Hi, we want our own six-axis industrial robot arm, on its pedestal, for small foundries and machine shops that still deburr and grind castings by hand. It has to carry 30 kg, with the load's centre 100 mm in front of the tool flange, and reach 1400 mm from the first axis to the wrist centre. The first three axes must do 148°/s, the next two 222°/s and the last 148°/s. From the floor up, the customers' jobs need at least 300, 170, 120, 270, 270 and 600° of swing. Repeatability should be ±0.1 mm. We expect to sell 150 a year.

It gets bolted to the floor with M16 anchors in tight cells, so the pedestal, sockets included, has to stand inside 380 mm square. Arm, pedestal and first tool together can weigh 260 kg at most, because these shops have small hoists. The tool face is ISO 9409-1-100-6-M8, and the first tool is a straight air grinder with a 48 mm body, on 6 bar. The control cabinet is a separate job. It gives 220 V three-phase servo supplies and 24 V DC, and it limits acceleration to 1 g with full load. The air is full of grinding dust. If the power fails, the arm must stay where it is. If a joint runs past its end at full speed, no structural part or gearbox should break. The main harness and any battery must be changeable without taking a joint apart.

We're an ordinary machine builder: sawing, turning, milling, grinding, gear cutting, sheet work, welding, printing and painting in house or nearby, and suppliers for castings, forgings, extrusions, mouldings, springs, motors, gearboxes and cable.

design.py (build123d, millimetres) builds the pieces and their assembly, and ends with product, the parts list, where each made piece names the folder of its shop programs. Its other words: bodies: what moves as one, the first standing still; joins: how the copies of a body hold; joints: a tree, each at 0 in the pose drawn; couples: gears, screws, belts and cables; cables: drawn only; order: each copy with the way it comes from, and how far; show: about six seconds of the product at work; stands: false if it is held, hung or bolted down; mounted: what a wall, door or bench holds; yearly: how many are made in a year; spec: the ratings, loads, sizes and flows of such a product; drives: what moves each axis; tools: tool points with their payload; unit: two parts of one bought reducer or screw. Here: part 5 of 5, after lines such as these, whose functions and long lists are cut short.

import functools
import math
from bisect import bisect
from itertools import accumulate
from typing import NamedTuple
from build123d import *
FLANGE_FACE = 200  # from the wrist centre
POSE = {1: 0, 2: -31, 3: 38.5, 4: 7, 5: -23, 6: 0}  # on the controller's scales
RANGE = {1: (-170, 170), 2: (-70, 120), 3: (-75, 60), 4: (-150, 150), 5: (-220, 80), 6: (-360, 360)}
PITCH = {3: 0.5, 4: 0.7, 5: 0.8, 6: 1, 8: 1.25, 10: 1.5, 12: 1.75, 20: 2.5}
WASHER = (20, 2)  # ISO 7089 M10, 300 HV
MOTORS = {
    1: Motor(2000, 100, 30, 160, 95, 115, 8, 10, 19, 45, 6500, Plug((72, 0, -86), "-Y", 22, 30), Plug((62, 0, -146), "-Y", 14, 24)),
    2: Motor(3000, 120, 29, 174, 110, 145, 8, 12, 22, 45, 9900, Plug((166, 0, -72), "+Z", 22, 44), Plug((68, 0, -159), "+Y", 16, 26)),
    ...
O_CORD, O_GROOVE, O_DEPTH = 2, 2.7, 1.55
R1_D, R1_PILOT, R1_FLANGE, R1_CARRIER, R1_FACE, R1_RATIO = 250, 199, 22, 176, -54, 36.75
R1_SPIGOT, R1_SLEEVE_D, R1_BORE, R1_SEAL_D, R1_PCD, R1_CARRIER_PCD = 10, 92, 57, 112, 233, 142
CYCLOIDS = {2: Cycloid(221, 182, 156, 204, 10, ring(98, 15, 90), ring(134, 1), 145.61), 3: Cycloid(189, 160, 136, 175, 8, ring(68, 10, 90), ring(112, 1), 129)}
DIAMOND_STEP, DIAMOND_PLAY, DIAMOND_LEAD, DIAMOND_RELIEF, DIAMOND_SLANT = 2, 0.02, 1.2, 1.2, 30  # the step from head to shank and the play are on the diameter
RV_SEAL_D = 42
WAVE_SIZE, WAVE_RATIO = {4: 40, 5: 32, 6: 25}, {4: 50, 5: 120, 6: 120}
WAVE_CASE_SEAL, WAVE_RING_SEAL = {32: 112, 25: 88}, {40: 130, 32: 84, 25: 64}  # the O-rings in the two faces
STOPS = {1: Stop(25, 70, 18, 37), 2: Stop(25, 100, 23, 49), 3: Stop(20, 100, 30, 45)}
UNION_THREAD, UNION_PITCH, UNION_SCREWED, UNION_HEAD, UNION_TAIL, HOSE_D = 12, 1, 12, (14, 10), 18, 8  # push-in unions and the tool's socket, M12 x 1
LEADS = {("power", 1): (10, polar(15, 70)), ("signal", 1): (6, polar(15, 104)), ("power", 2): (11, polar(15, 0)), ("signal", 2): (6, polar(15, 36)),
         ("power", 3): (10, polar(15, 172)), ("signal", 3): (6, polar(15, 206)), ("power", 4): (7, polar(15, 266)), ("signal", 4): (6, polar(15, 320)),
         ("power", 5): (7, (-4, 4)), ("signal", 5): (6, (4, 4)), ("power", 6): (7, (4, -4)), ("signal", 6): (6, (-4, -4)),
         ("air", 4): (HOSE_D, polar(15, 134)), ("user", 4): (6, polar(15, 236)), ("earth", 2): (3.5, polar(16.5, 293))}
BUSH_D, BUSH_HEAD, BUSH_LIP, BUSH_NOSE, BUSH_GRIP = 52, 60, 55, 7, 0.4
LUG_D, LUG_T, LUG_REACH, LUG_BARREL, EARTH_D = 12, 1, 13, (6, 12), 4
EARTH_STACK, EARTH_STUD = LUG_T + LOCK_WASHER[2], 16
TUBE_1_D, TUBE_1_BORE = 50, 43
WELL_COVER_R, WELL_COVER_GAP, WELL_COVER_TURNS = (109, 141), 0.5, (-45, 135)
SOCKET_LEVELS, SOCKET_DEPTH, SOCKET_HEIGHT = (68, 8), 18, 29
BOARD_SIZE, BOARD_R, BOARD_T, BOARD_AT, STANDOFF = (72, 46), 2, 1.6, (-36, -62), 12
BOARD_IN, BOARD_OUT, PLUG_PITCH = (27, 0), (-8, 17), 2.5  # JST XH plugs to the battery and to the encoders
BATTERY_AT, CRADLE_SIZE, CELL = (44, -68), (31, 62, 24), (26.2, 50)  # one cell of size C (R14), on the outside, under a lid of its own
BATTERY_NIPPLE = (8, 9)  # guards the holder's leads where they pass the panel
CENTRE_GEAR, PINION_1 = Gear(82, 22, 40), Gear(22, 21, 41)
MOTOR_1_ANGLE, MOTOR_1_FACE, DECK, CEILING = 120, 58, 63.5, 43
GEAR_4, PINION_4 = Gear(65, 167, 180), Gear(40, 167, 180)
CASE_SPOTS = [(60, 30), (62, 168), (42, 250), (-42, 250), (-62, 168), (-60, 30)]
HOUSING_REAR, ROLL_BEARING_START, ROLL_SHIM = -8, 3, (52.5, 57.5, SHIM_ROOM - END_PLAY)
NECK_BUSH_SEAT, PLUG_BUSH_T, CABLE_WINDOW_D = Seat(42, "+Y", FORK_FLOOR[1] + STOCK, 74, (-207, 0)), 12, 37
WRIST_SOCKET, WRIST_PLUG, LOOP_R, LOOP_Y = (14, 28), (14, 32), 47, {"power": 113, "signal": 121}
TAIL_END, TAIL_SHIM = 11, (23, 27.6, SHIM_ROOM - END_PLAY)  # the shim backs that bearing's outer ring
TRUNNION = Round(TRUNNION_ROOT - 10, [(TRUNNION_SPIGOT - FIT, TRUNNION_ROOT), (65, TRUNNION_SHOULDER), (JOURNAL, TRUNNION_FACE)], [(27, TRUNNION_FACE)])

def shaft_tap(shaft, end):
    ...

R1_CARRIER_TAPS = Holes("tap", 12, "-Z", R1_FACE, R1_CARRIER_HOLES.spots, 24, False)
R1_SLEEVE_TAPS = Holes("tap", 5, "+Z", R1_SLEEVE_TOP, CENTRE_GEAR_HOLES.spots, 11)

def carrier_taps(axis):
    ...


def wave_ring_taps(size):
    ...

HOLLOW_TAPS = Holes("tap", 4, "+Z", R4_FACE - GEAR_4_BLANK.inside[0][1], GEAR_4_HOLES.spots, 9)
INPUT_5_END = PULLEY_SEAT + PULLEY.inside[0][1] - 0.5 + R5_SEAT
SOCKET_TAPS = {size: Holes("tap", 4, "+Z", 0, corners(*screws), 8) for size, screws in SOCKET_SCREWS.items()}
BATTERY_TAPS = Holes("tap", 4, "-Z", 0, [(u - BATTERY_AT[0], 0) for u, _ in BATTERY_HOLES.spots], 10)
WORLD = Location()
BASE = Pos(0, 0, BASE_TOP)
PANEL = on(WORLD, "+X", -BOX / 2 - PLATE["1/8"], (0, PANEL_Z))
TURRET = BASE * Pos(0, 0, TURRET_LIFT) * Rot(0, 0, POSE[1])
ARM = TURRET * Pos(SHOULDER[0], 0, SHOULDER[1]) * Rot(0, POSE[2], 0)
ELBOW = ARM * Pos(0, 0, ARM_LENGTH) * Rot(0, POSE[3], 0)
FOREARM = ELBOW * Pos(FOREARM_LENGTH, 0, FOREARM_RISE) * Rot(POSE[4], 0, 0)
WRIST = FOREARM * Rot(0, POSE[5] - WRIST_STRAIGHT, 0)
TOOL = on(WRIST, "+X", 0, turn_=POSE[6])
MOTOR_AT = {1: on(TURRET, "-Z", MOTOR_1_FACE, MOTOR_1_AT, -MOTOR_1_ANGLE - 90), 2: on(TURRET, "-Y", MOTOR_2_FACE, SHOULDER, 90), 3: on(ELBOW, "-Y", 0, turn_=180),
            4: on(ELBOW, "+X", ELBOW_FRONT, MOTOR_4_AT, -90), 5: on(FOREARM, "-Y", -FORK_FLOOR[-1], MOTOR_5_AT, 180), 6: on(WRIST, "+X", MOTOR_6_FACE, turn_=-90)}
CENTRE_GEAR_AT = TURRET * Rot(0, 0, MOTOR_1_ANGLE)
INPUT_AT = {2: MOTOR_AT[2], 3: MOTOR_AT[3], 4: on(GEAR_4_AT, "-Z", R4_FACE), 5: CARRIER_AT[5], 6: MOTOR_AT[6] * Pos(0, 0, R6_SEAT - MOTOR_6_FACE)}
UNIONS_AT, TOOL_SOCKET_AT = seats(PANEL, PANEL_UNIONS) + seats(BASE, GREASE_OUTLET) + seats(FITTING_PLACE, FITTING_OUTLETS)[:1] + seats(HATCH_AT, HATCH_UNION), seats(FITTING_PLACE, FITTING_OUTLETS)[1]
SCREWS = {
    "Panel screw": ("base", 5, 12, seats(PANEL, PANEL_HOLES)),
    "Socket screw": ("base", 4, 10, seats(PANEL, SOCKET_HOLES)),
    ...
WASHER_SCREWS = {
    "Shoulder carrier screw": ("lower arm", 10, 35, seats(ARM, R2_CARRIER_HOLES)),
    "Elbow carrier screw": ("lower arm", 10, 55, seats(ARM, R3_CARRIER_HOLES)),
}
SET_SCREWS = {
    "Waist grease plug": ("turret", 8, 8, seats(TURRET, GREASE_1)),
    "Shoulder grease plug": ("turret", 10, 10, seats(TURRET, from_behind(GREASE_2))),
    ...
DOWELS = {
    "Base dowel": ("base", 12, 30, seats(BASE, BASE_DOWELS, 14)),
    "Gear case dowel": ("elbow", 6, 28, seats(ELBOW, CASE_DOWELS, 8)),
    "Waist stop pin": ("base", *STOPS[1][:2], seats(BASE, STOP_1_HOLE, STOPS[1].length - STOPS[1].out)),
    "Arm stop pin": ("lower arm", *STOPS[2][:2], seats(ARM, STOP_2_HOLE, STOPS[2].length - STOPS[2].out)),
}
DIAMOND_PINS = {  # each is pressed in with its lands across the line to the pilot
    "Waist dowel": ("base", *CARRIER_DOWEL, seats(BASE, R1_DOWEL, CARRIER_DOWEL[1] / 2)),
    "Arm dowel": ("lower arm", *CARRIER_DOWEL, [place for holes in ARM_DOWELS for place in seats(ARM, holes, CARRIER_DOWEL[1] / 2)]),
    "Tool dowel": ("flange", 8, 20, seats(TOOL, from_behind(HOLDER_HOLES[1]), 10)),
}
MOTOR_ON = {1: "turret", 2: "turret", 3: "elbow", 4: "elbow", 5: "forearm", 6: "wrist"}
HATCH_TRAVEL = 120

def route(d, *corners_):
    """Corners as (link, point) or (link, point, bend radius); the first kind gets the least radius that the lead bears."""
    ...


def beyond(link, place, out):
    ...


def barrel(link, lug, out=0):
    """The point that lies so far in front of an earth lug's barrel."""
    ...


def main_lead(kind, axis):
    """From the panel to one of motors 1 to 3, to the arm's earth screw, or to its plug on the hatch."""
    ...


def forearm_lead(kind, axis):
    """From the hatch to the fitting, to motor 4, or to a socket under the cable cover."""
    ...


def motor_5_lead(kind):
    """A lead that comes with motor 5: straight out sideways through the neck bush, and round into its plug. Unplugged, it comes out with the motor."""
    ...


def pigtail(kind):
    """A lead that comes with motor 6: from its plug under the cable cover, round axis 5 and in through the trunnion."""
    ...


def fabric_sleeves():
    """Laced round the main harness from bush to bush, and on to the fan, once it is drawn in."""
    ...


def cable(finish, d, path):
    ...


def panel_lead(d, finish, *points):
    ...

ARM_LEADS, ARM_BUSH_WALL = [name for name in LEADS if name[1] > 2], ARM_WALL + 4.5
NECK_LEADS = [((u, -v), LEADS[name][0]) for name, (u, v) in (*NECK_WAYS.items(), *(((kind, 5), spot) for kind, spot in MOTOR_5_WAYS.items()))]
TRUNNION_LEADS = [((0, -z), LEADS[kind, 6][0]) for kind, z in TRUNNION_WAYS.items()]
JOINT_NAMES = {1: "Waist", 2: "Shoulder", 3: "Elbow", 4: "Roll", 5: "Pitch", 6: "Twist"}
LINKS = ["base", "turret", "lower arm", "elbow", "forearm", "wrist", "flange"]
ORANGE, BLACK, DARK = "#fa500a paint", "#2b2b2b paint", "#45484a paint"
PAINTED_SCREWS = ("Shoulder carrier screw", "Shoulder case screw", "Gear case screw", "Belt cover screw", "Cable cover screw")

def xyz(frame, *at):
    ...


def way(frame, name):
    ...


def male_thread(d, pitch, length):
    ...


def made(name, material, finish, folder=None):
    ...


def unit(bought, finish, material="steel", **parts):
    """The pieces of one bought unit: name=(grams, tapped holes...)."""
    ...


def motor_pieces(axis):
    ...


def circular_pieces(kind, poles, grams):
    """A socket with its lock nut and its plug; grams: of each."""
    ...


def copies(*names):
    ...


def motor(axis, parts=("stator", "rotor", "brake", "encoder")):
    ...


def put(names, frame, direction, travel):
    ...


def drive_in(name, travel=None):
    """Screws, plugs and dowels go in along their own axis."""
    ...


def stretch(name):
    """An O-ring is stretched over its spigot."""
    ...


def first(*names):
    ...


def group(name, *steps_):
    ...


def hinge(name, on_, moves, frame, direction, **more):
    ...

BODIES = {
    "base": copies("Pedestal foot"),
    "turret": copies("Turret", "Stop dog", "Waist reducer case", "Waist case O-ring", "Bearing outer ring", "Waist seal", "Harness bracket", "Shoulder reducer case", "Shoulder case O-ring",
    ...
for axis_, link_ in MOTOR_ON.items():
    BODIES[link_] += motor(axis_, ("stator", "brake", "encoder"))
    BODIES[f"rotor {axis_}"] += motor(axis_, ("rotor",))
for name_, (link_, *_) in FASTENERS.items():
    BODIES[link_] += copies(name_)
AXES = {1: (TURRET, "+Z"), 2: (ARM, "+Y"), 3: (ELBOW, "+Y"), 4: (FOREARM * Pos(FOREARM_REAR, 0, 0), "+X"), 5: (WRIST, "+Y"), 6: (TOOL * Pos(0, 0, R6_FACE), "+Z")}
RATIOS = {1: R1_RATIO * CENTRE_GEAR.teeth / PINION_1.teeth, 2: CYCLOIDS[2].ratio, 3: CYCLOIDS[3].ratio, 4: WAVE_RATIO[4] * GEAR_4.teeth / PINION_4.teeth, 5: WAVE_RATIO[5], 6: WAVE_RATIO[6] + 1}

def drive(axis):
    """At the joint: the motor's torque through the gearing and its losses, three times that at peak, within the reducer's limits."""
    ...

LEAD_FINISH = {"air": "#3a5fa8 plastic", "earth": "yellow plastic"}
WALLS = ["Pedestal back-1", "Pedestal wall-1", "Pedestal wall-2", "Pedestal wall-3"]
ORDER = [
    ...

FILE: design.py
    group("column", first("Base"), put("Waist stop pin", BASE, "+Z", 60), put("Waist buffer", BASE, "+Z", 40), drive_in("Waist dowel", 100),
          group("waist",
                first("Waist reducer case", "Waist reducer carrier", "Waist reducer input"), stretch("Waist case O-ring-1"), put("Waist carrier O-ring", TURRET, "-Z", 10),
                put("Centre gear", TURRET, "+Z", 20), drive_in("Centre gear screw"), put("Bearing inner ring-1, Bearing outer ring-1", TURRET, "+Z", 20),
                group("sealed turret", first("Turret"), put("Stop dog-1", TURRET, "-Z", 90), put("Stop dog-2, Stop dog-3", TURRET, "-Y", 60), put("Waist seal", TURRET, "-Z", 130),
                      drive_in("Waist grease plug"), drive_in("Shoulder grease plug")), put("@sealed turret", TURRET, "+Z", 120),
                drive_in("Waist case screw")),
          put("@waist", WORLD, "+Z", 100), drive_in("Waist carrier screw"),
          group("sealed tube", first("Waist tube"), stretch("Tube O-ring-1")), put("@sealed tube", BASE, "-Z", 210), drive_in("Waist tube screw"), put("Union-3", BASE, "-Z", 25),
          *(put(f"Well cover-{k + 1}", BASE * Rot(0, 0, turn_), "+Y", 150) for k, turn_ in enumerate(WELL_COVER_TURNS)), drive_in("Well cover screw", 300),
          group("lower grip", first("Pedestal bracket"), put("Bracket bush-1", WORLD, "+Z", 30)), put("@lower grip", BASE, "-Z", 30), drive_in("Pedestal bracket screw")),
    put("@column", WORLD, "+Z", 370), drive_in("Base bolt", 300),
    group("waist drive", {"put": motor(1)}, stretch("Waist motor O-ring-1"), put("Waist pinion", TURRET, "-Z", 50), drive_in("Waist pinion screw")),
    put("@waist drive", TURRET, "+Z", 70), drive_in("Waist motor screw"),
    put("Harness bracket", TURRET, "+Z", 30), drive_in("Bracket screw"), put("Bracket bush-2", TURRET, "+Z", 30),
    group("shoulder reducer", first("Shoulder reducer case", "Shoulder reducer carrier"), stretch("Shoulder case O-ring-1"), put("Carrier O-ring-1", TURRET, "-Y", 10)),
    put("@shoulder reducer", TURRET, "-Y", 70), drive_in("Shoulder case screw"),
    group("shoulder drive", {"put": motor(2)}, stretch("Shoulder motor O-ring-1"), put("Shoulder reducer input", TURRET, "-Y", 50), drive_in("Shoulder input screw", 70)),
    put("@shoulder drive", TURRET, "+Y", 110), drive_in("Shoulder motor screw"),
    group("arm", first("Lower arm"), drive_in("Arm grease plug", 90), drive_in("Arm dowel"), put("Arm stop pin, Elbow stop pin", ARM, "+Y", 90), put("Shoulder buffer, Elbow buffer", ARM, "+Y", 50),
          put("Earth lug-5", ARM, "+Y", 15), put("Earth washer-5", ARM, "+Y", 15), drive_in("Arm earth screw"), put("Shoulder bush, Arm bush", ARM, "+Y", 30)),
    put("@arm", ARM, "-Y", 70), drive_in("Shoulder carrier screw", 110),
    group("elbow", first("Elbow housing"), put("Conduit fitting", ELBOW, "-Y", 20), drive_in("Fitting screw"), put("Union-4, Tool socket", ELBOW, "-Y", 40), drive_in("Elbow grease plug"), drive_in("Lifting plug"),
          put("Harness bracket-2", ELBOW, "+Y", 20), drive_in("Elbow bracket screw"), put("Elbow bush", ELBOW, "+Y", 30),
          group("elbow reducer", first("Elbow reducer case", "Elbow reducer carrier"), stretch("Elbow case O-ring-1"), put("Carrier O-ring-2", ELBOW, "-Y", 10)),
          put("@elbow reducer", ELBOW, "-Y", 50), drive_in("Elbow case screw"),
          group("elbow drive", {"put": motor(3)}, stretch("Elbow motor O-ring-1"), put("Elbow reducer input", ELBOW, "-Y", 50), drive_in("Elbow input screw", 90)),
          put("@elbow drive", ELBOW, "+Y", 120), drive_in("Elbow motor screw")),
    put("@elbow", ELBOW, "+Y", 70), drive_in("Elbow carrier screw", 130),
    group("forearm", first("Forearm"), put("Fork plug-1, Fork plug-2", FOREARM, "-Y", 50), put("Fork plug-3, Fork plug-4", FOREARM, "+Y", 50),
          group("roll reducer", first("Roll reducer case", "Roll reducer ring", "Roll reducer input", "Roll reducer inner race", "Roll reducer outer race"), put("Roll seal-2", FOREARM, "+X", 15)),
          put("@roll reducer", FOREARM, "-X", 20), drive_in("Roll case screw"), put("Roll ring O-ring", ELBOW, "-X", 70),
          group("gear case", first("Gear case"), drive_in("Gear case dowel"), drive_in("Gear case plug"), drive_in("Gear case drain plug")),
          put("@gear case", ELBOW, "-X", 80), drive_in("Roll ring screw", 60), put("Roll gear", ELBOW, "-X", 40), drive_in("Roll gear screw", 40),
          put("Roll bearing inner ring, Roll bearing outer ring", ELBOW, "-X", 30),
          group("roll drive", first("Roll motor plate"),
                group("roll motor", {"put": motor(4)}, stretch("Roll motor O-ring-1")), put("@roll motor", ELBOW, "-X", 50), drive_in("Roll motor screw"),
                put("Roll pinion", ELBOW, "+X", 40), drive_in("Roll pinion screw")),
          put("@roll drive", ELBOW, "-X", 50), drive_in("Roll plate screw"),
          group("bearing housing", first("Roll bearing housing"), put("Roll seal", ELBOW, "-X", 20), put("Roll shim", ELBOW, "+X", 20)), put("@bearing housing", ELBOW, "-X", 30),
          drive_in("Roll housing screw"), put("Forearm tube", ELBOW, "-X", 140), drive_in("Forearm tube screw")),
    put("@forearm", ELBOW, "+X", 160),  # to change motor 4, the hatch comes off, the loom's sockets are taken out of it, and the forearm comes off as one group
    *({"put": [f"Gear case screw-{k + 1}" for k, (u, _) in enumerate(CASE_SPOTS) if u * side > 0], "path": [[75 * v for v in way(ELBOW, "+X")], [0, side * 250, 0]]} for side in (1, -1)),
    group("wrist", first("Wrist body"),
          group("tail", first("Tail cover"), put("Tail shim", WRIST, "-Y", 15)), put("@tail", WRIST, "-Y", 60),
          group("pitch reducer", first("Pitch reducer case", "Pitch reducer ring"), put("Pitch case O-ring", WRIST, "+Y", 10)),
          put("@pitch reducer", WRIST, "-Y", 60), drive_in("Pitch case screw"), put("Pitch ring O-ring", WRIST, "-Y", 10),
          group("twist drive", {"put": motor(6)}, stretch("Twist motor O-ring-1"), put("Twist motor plate", WRIST, "+X", 40), drive_in("Twist motor screw"),
                group("twist reducer", first("Twist reducer case", "Twist reducer ring", "Twist reducer input"), put("Wrist case O-ring", WRIST, "-X", 10)),
                put("@twist reducer", WRIST, "+X", 30), drive_in("Twist input screw", 40)),
          put("@twist drive", WRIST, "+X", 160), drive_in("Twist case screw"), put("Wrist ring O-ring", WRIST, "+X", 10),  # the motor's leads go in first, and out through the trunnion's seat
          put("Tool flange", WRIST, "+X", 20), drive_in("Flange screw"), put("End cap", WRIST, "+X", 20), drive_in("Flange plug", 15), put("Wrist lid", WRIST, "-X", 20), drive_in("Lid screw")),
    put("@wrist", WRIST, "+X", 170),
    group("pitch input", first("Pitch reducer input"), put("Tail bearing inner ring, Tail bearing outer ring", FOREARM, "+Y", 15), put("Pulley bearing inner ring, Pulley bearing outer ring", FOREARM, "-Y", 50)),
    put("@pitch input", FOREARM, "-Y", 80),
    group("hub", first("Wrist hub"), put("Pitch seal", FOREARM, "+Y", 30), drive_in("Hub plug")), put("@hub", FOREARM, "-Y", 60), drive_in("Hub screw"), drive_in("Pitch ring screw"),
    put("Trunnion", FOREARM, "+Y", 50), drive_in("Trunnion screw"), put("Trunnion bush", FOREARM, "+Y", 50),
    put("Bearing inner ring-2, Bearing outer ring-2", FOREARM, "+Y", 30), put("Bearing cap", FOREARM, "+Y", 20), drive_in("Cap screw"),
    group("pitch drive", {"put": motor(5)}, put("Pitch motor plate", FOREARM, "-Y", 40), drive_in("Pitch motor screw")),
    put("@pitch drive", FOREARM, "-Y", 170), drive_in("Tension screw"),
    put("Pulley-1, Pulley-2", FOREARM, "-Y", 30), put("Belt", FOREARM, "-Y", 30), put("Pulley flange-1, Pulley flange-2", FOREARM, "-Y", 10), drive_in("Motor pulley screw"), drive_in("Wrist pulley screw"),
    put("Socket holder", FOREARM, "+Y", 30), drive_in("Wrist socket screw", 40), put("Neck bush", FOREARM, "+Y", 40),  # round the leads, once all six have come up through its bore
    put("Wrist socket", FOREARM, "+Y", 20), put("Wrist plug", FOREARM, "+X", 12),
    put("Belt cover", FOREARM, "-Y", 40), drive_in("Belt cover screw", 60), put("Cable cover", FOREARM, "+Y", 30), drive_in("Cable cover screw", 50),
    group("hatch", first("Hatch cover"), put("Union-5", ELBOW, "+Y", 25), put("Elbow socket, Signal socket", ELBOW, "-Y", 25), put("Elbow socket nut, Signal socket nut", ELBOW, "+Y", 20)),
    put("@hatch", ELBOW, "+Y", HATCH_TRAVEL), drive_in("Hatch screw"), put("Elbow plug, Signal plug", ELBOW, "+Y", 20), put("Arm cover", ARM, "+Y", 20), drive_in("Arm cover screw"),
    group("panel", first("Connector panel"), put("Standoff-1, Standoff-2, Standoff-3, Standoff-4, Earth screw", PANEL, "-Z", 20), put("Power socket, Encoder socket", PANEL, "-Z", 30), drive_in("Socket screw"),
          put("Battery board", PANEL, "+Z", 20), drive_in("Board screw"), put("Battery holder", PANEL, "-Z", 20), drive_in("Battery screw"), put("Union-1, Union-2", PANEL, "-Z", 25),
          put("Earth lug-1, Earth lug-2, Earth lug-3", PANEL, "+Z", 20), put("Earth washer-1, Earth washer-2, Earth washer-3", PANEL, "+Z", 20), put("Earth nut", PANEL, "+Z", 15)),
    put("@panel", PANEL, "-Z", 40), drive_in("Panel screw"), put("Cell", PANEL, "-Z", 30), put("Battery lid", PANEL, "-Z", 40), drive_in("Battery lid screw"),
    group("holder", first("Tool holder"), put("Tool dowel", TOOL, "-Z", 25)), put("@holder", TOOL, "+Z", 20), drive_in("Holder screw"), put("Air grinder", TOOL, "+Z", 50), drive_in("Grinder screw"),
]

product = {
    "name": "Six-axis industrial robot arm, 30 kg at 1400 mm",
    "yearly": 150,
    "pieces": {
        **{k: v for part in ("foot", "back", "wall", "ring") for k, v in made(f"Pedestal {part}", "mild steel S235", BLACK).items()},
        **made("Connector panel", "mild steel S235", "zinc steel"), **made("Battery board", "FR4", "green"), **made("Battery lid", "PA12", "#8d8d88 plastic"),
        **made("Base", "ductile iron", BLACK), **made("Turret", "ductile iron", ORANGE),
        **{k: v for name in ("Lower arm", "Elbow housing", "Gear case", "Forearm", "Belt cover", "Cable cover", "Wrist body") for k, v in made(name, "aluminium A356", ORANGE).items()},
        **{k: v for name in ("Centre gear", "Waist pinion", "Roll gear", "Roll pinion") for k, v in made(name, "alloy steel 42CrMo4", "blackened steel").items()},
        **made("Waist tube", "steel C45", "blackened steel"), **made("Trunnion", "steel C45", "blackened steel"), **made("Tool flange", "alloy steel 42CrMo4", "#62676b paint"),
        **made("Pedestal bracket", "mild steel S235", BLACK), **made("Harness bracket", "mild steel S235", BLACK), **made("Well cover", "mild steel S235", BLACK), **made("Hatch cover", "aluminium 5052-H32", ORANGE),
        **made("Arm cover", "aluminium 5052-H32", ORANGE), **made("Stop dog", "structural steel S355", "blackened steel"), **made("Roll bearing housing", "aluminium 6061-T6", "aluminium"),
        **made("Socket holder", "PA12", "#8d8d88 plastic"), **made("Elbow stop pin", "structural steel S355", "blackened steel"),
        **made("Pitch motor plate", "mild steel S235", "zinc steel"), **made("Bearing cap", "mild steel S235", "zinc steel"), **made("Pulley flange", "mild steel S235", "zinc steel"),
        **made("Roll motor plate", "aluminium 6061-T6", ORANGE), **made("Wrist hub", "aluminium 6061-T6", "aluminium"), **made("Twist motor plate", "aluminium 6061-T6", "aluminium"),
        **made("Pulley", "aluminium 6061-T6", "aluminium"), **made("Tail cover", "aluminium 6061-T6", "aluminium"), **made("Tool holder", "aluminium 6061-T6", "#e8122b paint"),
        **made("Forearm tube", "acetal (POM)", "white plastic"), **made("Conduit fitting", "acetal (POM)", "#23272e plastic"), **made("Wrist lid", "PA12", "#8d8d88 plastic"),
        **{k: v for axis in MOTORS for k, v in motor_pieces(axis).items()},
        **unit("hollow cycloidal reducer 120C, 36.75:1, 1176 N m, tilt 3920 N m", ORANGE, Waist_reducer_case=(5200,), Waist_reducer_carrier=(11200, R1_CARRIER_TAPS), Waist_reducer_input=(1000, R1_SLEEVE_TAPS)),
        **unit("cycloidal reducer 125N, 145.61:1, 1225 N m", ORANGE, Shoulder_reducer_case=(4600,), Shoulder_reducer_carrier=(9000, carrier_taps(2)), Shoulder_reducer_input=(400,)),
        **unit("cycloidal reducer 80N, 129:1, 784 N m", ORANGE, Elbow_reducer_case=(3700,), Elbow_reducer_carrier=(5200, carrier_taps(3)), Elbow_reducer_input=(400,)),
        **unit("hollow strain wave reducer size 40, 50:1, 178 N m, tilt 849 N m, with front input bearing", ORANGE, Roll_reducer_case=(2000,), Roll_reducer_ring=(2400, wave_ring_taps(40)),
               Roll_reducer_input=(900, HOLLOW_TAPS), Roll_reducer_inner_race=(20,), Roll_reducer_outer_race=(20,)),
        **unit("strain wave reducer size 32, 120:1, 178 N m, with input shaft", "steel", Pitch_reducer_case=(1150,), Pitch_reducer_ring=(1400, wave_ring_taps(32)),
               Pitch_reducer_input=(500, shaft_tap(MOTORS[5].shaft, INPUT_5_END))),
        **unit("strain wave reducer size 25, 120:1, with Oldham hub", ORANGE, Twist_reducer_case=(550,), Twist_reducer_ring=(650, wave_ring_taps(25)), Twist_reducer_input=(200,)),
        **unit("ball bearing 6812-2RS, 60 x 78 x 10", "steel", Bearing_inner_ring=(55,), Bearing_outer_ring=(50,)),
        **unit("ball bearing 6809, 45 x 58 x 7", "steel", Roll_bearing_inner_ring=(20,), Roll_bearing_outer_ring=(20,)),
        **unit("ball bearing 6004-2RS, 20 x 42 x 12", "steel", Pulley_bearing_inner_ring=(36,), Pulley_bearing_outer_ring=(33,)),
        **unit("ball bearing 6902-2RS, 15 x 28 x 7", "steel", Tail_bearing_inner_ring=(8,), Tail_bearing_outer_ring=(8,)),
        **{name: {"bought": f"ground bearing shim {bore_} x {d} x {thick:g}, from a set in steps of 0.05", "finish": "steel", "material": "bearing steel 100Cr6"}
           for name, (bore_, d, thick) in (("Roll shim", ROLL_SHIM), ("Tail shim", TAIL_SHIM))},
        **unit("serrated lock washer DIN 6798 A 6.4", "zinc steel", "spring steel", Earth_washer=(0.4,)), **unit("crimp ring lug M6, angled, for 4 mm2", "tin", "copper", Earth_lug=(3,)),
        **unit("heavy-duty modular socket 24B, 500 V: 3 poles of 70 A, 6 of 40 A, 24 of 16 A, and earth", "grey paint", "aluminium", Power_socket=(380, SOCKET_TAPS["24B"])),
        **unit("heavy-duty socket 24B, 64 poles, 10 A 250 V", "grey paint", "aluminium", Encoder_socket=(300, SOCKET_TAPS["24B"])),
        **circular_pieces("power", "7 poles, 14 A 630 V", (24, 3, 38)), **circular_pieces("signal", "8 poles, 2 A 30 V", (12, 2, 18)),
        **unit("in-line connector, keyed and latching, 8 poles, 12 A 250 V, coded for its lead", "black plastic", "PA6", Wrist_socket=(7,), Wrist_plug=(8,)),
        **{name: {"bought": bought, "finish": "nickel", "material": "brass", "grams": 14, "threads": male_thread(UNION_THREAD, UNION_PITCH, UNION_SCREWED)}
           for name, bought in (("Union", "push-in union for hose of 8, M12 x 1, self-sealing, with stop valve"), ("Tool socket", "panel socket M12 x 1, 8 poles, 2 A 30 V, IP67"))},
        **unit("battery holder for one C cell, with spring contacts, leads and plug", "black plastic", "ABS", Battery_holder=(16, BATTERY_TAPS)),
        **unit("primary cell ER26500, size C, 3.6 V 8.5 Ah", "#3a5fa8 plastic", "aluminium", Cell=(52,)),
        **unit("toothed belt HTD 585-5M-15", "black rubber", "rubber", Belt=(35,)),
        **unit("air grinder 48 x 150, 6 bar, 18000 rpm, with side inlet, collet and burr", "#d8122b paint", "aluminium", Air_grinder=(1100,)),
        **unit("lip seal 50 x 65 x 7", "black rubber", "rubber NBR", Waist_seal=(15,)), **unit("lip seal 45 x 60 x 7", "black rubber", "rubber NBR", Roll_seal=(14,)),
        **unit("lip seal 20 x 35 x 7", "black rubber", "rubber NBR", Pitch_seal=(6,)), **unit("sealing end cap 37 x 5", "black rubber", "rubber NBR", End_cap=(8,)),
        # The supplier punches each bush's holes to order
        **{f"{place} bush": {"bought": f"split cable bush {d:g} for {len(leads)} leads{side}", "finish": "black rubber", "material": "rubber NBR"}
           for place, d, leads, side in (("Bracket", BUSH_D, LEADS, ""), ("Shoulder", BUSH_D, ARM_LEADS, ", inlet"), ("Arm", BUSH_D, ARM_LEADS, ", outlet"), ("Elbow", BUSH_D, ARM_LEADS, ", for sheet"),
                                         ("Neck", NECK_BUSH_SEAT.d, NECK_LEADS, ""), ("Trunnion", TRUNNION.inside[0][0], TRUNNION_LEADS, ""))},
        **{f"{JOINT_NAMES[axis]} buffer": {"bought": f"polyurethane sleeve {s.d} x {s.sleeve} x {s.out - s.d / 10:g}, 90 Shore A", "finish": "black rubber", "material": "TPU"} for axis, s in STOPS.items()},
        "Standoff": {"bought": f"STANDOFF M3x{STANDOFF}"}, "Earth screw": {"bought": f"STUD M6x{EARTH_STUD}"}, "Earth nut": {"bought": "ISO4032 M6"},
        **{name: {"bought": f"ORING {d}x{O_CORD}"} for name, d in (("Waist case O-ring", R1_PILOT - 3), ("Waist carrier O-ring", R1_SEAL_D), ("Tube O-ring", TUBE_1_D - 1), ("Carrier O-ring", RV_SEAL_D),
                                                                   ("Roll ring O-ring", WAVE_RING_SEAL[40]), ("Pitch case O-ring", WAVE_CASE_SEAL[32]), ("Pitch ring O-ring", WAVE_RING_SEAL[32]),
                                                                   ("Wrist case O-ring", WAVE_CASE_SEAL[25]), ("Wrist ring O-ring", WAVE_RING_SEAL[25]),
                                                                   *((f"{JOINT_NAMES[k]} case O-ring", c.pilot - 3) for k, c in CYCLOIDS.items()),
                                                                   *((f"{JOINT_NAMES[k]} motor O-ring", MOTORS[k].pilot - 3) for k in MOTORS if k != 5))},
        **{name: {"bought": f"ISO4762 M{size}x{length}", "finish": ORANGE if name in PAINTED_SCREWS else "steel"} for name, (_, size, length, _) in SCREWS.items()},
        **{name: {"bought": f"socket cap screw M{size} x {length}, 12.9, with captive hardened washer", "finish": ORANGE if name in PAINTED_SCREWS else "steel", "material": "alloy steel 42CrMo4",
                  "threads": male_thread(size, PITCH[size], length - WASHER[1])} for name, (_, size, length, _) in WASHER_SCREWS.items()},
        **{name: {"bought": f"ISO4026 M{size}x{length}"} for name, (_, size, length, _) in SET_SCREWS.items()},
        **{name: {"bought": f"hardened dowel pin ISO 8734 {size} x {length}", "finish": "blackened steel", "material": "bearing steel 100Cr6"} if "stop" in name else {"bought": f"ISO2338 {size}x{length}"}
           for name, (_, size, length, _) in DOWELS.items()},
        **{name: {"bought": f"hardened diamond locating pin {size} x {length}, shouldered, with a press-fit shank of {size - DIAMOND_STEP}", "finish": "steel", "material": "bearing steel 100Cr6"} for name, (_, size, length, _) in DIAMOND_PINS.items()},
    },
    "bodies": BODIES,
    "joins": [*[[wall, other, "weld"] for k, wall in enumerate(WALLS) for other in ("Pedestal foot-1", "Pedestal ring-1", WALLS[k - 1])],  # MAG, all round
              *[[f"Standoff-{k}", "Connector panel-1", "press"] for k in range(1, 5)], *[[stud, "Connector panel-1", "press"] for stud in copies("Earth screw")],
              *[[dog, "Turret-1", "press"] for dog in copies("Stop dog")], *[[socket, "Socket holder-1", "snap"] for socket in copies("Wrist socket")],
              ["Roll bearing inner ring-1", "Roll reducer input-1", "press"],
              ["Bearing inner ring-1", "Centre gear-1", "press"], ["Bearing inner ring-2", "Trunnion-1", "press"],
              ["Pulley bearing inner ring-1", "Pitch reducer input-1", "press"], ["Tail bearing inner ring-1", "Pitch reducer input-1", "press"],
              ["Waist seal-1", "Turret-1", "press"], ["Roll seal-1", "Roll bearing housing-1", "press"], ["Roll seal-2", "Roll reducer case-1", "press"], ["Pitch seal-1", "Wrist hub-1", "press"],
              ["End cap-1", "Tool flange-1", "press"], ["Cell-1", "Battery holder-1", "snap"], ["Bracket bush-1", "Pedestal bracket-1", "snap"], ["Bracket bush-2", "Harness bracket-1", "snap"],
              ["Shoulder bush-1", "Lower arm-1", "snap"], ["Arm bush-1", "Lower arm-1", "snap"], ["Elbow bush-1", "Harness bracket-2", "snap"],
              ["Neck bush-1", "Forearm-1", "press"], ["Trunnion bush-1", "Trunnion-1", "press"],
              ["Waist buffer-1", "Waist stop pin-1", "glue"], ["Shoulder buffer-1", "Arm stop pin-1", "glue"], ["Elbow buffer-1", "Elbow stop pin-1", "glue"],
              *[[pin, seat, "press"] for name, seat in (("Base dowel", "Pedestal ring-1"), ("Waist dowel", "Base-1"), ("Arm dowel", "Lower arm-1"), ("Gear case dowel", "Gear case-1"), ("Tool dowel", "Tool holder-1"),
                                                        ("Waist stop pin", "Base-1"), ("Arm stop pin", "Lower arm-1"), ("Elbow stop pin", "Lower arm-1")) for pin in copies(name)]],
    # The ranges are the controller's. It also keeps the tool off the pedestal, which axis 2 can reach at its forward end.
    # Each axis is zeroed at its pair of reamed holes: one gauge pin goes through both on axes 1, 2, 3 and 5; on axes 4 and 6 a bridge gauge takes a pin in each.
    "joints": [*(hinge(f"axis {k}", LINKS[k - 1], LINKS[k], *AXES[k], range=[limit - POSE[k] for limit in RANGE[k]]) for k in AXES),
               hinge("centre gear", "turret", "centre gear", CENTRE_GEAR_AT * Pos(0, 0, CEILING), "+Z"), hinge("input 4", "elbow", "input 4", INPUT_AT[4], "-Z"), hinge("input 5", "forearm", "input 5", INPUT_AT[5], "+Z"),
               *(hinge(f"rotor {k}", MOTOR_ON[k], f"rotor {k}", MOTOR_AT[k], "-Z" if k == 1 else "+Z") for k in MOTORS)],
    "couples": [
        {"follows": "centre gear", "drive": "axis 1", "ratio": -R1_RATIO, "between": ["Waist reducer input-1", "Waist reducer carrier-1"], "unit": True},
        {"follows": "rotor 1", "drive": "centre gear", "ratio": -CENTRE_GEAR.teeth / PINION_1.teeth, "between": ["Waist pinion-1", "Centre gear-1"]},
        {"follows": "rotor 2", "drive": "axis 2", "ratio": -RATIOS[2], "between": ["Shoulder reducer input-1", "Shoulder reducer carrier-1"], "unit": True},
        {"follows": "rotor 3", "drive": "axis 3", "ratio": RATIOS[3], "between": ["Elbow reducer input-1", "Elbow reducer carrier-1"], "unit": True},
        {"follows": "input 4", "drive": "axis 4", "ratio": -WAVE_RATIO[4], "between": ["Roll reducer input-1", "Roll reducer case-1"], "unit": True},
        {"follows": "rotor 4", "drive": "input 4", "ratio": -GEAR_4.teeth / PINION_4.teeth, "between": ["Roll pinion-1", "Roll gear-1"]},
        {"follows": "input 5", "drive": "axis 5", "ratio": WAVE_RATIO[5], "between": ["Pitch reducer input-1", "Pitch reducer case-1"], "unit": True},
        {"follows": "rotor 5", "drive": "input 5", "between": ["Pulley-1", "Pulley-2"], "belt": "Belt-1"},
        {"follows": "rotor 6", "drive": "axis 6", "ratio": RATIOS[6], "between": ["Twist reducer input-1", "Twist reducer ring-1"], "unit": True}],
    "drives": [drive(axis) for axis in AXES],
    "tools": [{"on": "Tool flange-1", "at": xyz(TOOL, 0, 0, FLANGE_FACE + 100), "payload_kg": 30}],  # its centre 100 beyond the flange

    # Supplies, all from the controller's cabinet, which fuses each rail, and whose two-channel stop circuit cuts the six drives and drops the brakes:
    #   motor rails: six 220 V three-phase servo drives, through the power socket, each by its own lead with earth and brake pair; each lead is a sleeve of thin-walled single cores.
    #     Motor 2 peaks at 54 A, on 4 mm2 and contacts of 70 A; motors 1 and 3 at 34 and 26 A, on 2.5 mm2 and 40 A; motors 4 to 6 at 14, 12 and 8 A, on 0.75 mm2 and contacts of 16 A, 14 A at the elbow and 12 A at the wrist.
    #     The leads of motors 4 to 6 part at the elbow's connectors, those of motors 5 and 6 again at the wrist's sockets
    #   brake rail: 24 V, 3.6 A in all, one relay output for each brake, in the motors' power leads
    #   encoder rail: 5 V, 0.9 A in all, from each drive's encoder input, through the encoder socket and a shielded lead to each encoder
    #   backup rail: 3.6 V, 0.3 mA, from the cell through the board's 100 mA fuse and diode to the encoder socket, and on in the encoder leads
    #   tool rail: 24 V, 1 A and six signals, from the controller's outputs through the encoder socket and a connector on the hatch to the tool socket in the fitting
    #   earth: from the power socket to the first of the panel's three studs, and from the other two to the earth screws of the pedestal and the lower arm; the other links by their motors' frames
    #   air: 6 bar from the cell's valve, through the panel's union, the harness and the union on the hatch to that in the fitting; the user's hose goes on from there to the grinder
    "cables": [*(cable(LEAD_FINISH.get(name[0], "black rubber"), *main_lead(*name)) for name in LEADS),
               *(cable(LEAD_FINISH.get(name[0], "black rubber"), *forearm_lead(*name)) for name in LEADS if name[1] > 3),
               *(cable("black rubber", *lead(kind)) for lead in (motor_5_lead, pigtail) for kind in LOOP_Y), *(cable("black fabric", *sleeve_) for sleeve_ in fabric_sleeves()),
               cable("white plastic", *route(HOSE_D, *(beyond("base", UNIONS_AT[2], out) for out in (UNION_HEAD[1], 50)), *(beyond("base", UNIONS_AT[1], -out) for out in (105, UNION_TAIL)))),  # old grease
               *(panel_lead(1.6, finish, *((BATTERY_AT[0], BATTERY_AT[1] + pole * PLUG_PITCH / 2, z) for z in (BATTERY_NIPPLE[1], 35)),
                            *((BOARD_AT[0] + BOARD_IN[0], BOARD_AT[1] + BOARD_IN[1] + pole * PLUG_PITCH / 2, z) for z in (35, STANDOFF + BOARD_T))) for pole, finish in ((1, "red plastic"), (-1, "black plastic"))),
               panel_lead(4, "grey plastic", *((BOARD_AT[0] + BOARD_OUT[0], BOARD_AT[1] + BOARD_OUT[1], z) for z in (STANDOFF + BOARD_T, 36)),
                          *((BOARD_AT[0] + BOARD_OUT[0] + 24, SOCKET_LEVELS[1] - 11, z) for z in (36, SOCKET_DEPTH))),
               cable("yellow plastic", *route(EARTH_D, *(beyond("base", PANEL * Pos(49, SOCKET_LEVELS[0] - 10), out) for out in (SOCKET_DEPTH, 40)), *(barrel("base", 0, out) for out in (25, -8)))),
               cable("yellow plastic", *route(EARTH_D, *(barrel("base", 1, out) for out in (-8, 55)), *(barrel("base", 3, out) for out in (40, -8))))],
    "order": ORDER,
    "show": [{"move": {"axis 2": 25, "axis 3": -15, "axis 5": 20}, "seconds": 1},
             {"move": {"axis 1": -35, "axis 4": 35, "axis 6": 120}, "seconds": 1},
             {"move": {"axis 1": 35, "axis 2": 45, "axis 3": -35, "axis 4": -35, "axis 6": -120}, "seconds": 1.7},
             {"move": {"axis 1": 90, "axis 2": 100, "axis 3": -75, "axis 4": 0, "axis 5": -40, "axis 6": 0}, "seconds": 1.3},
             {"move": {"axis 1": 0, "axis 2": 0, "axis 3": 0, "axis 5": 0}, "seconds": 1.5}],
    "stands": False,
    "mounted": ["Pedestal foot-1"],
    "spec": {"grams": 232000, "volts": 220, "mates": [["Tool flange-1", "PCD 100"]],
             "flows": [{"of": "air", "bar": 6, "in": xyz(UNIONS_AT[0], 0, 0, 5), "out": xyz(UNIONS_AT[3], 0, 0, 5), "bore": 5}],
             "loads": [{"on": "Tool holder-1", "newtons": 500, "way": [0, 0, -1]}]},  # the payload, speeding up
}
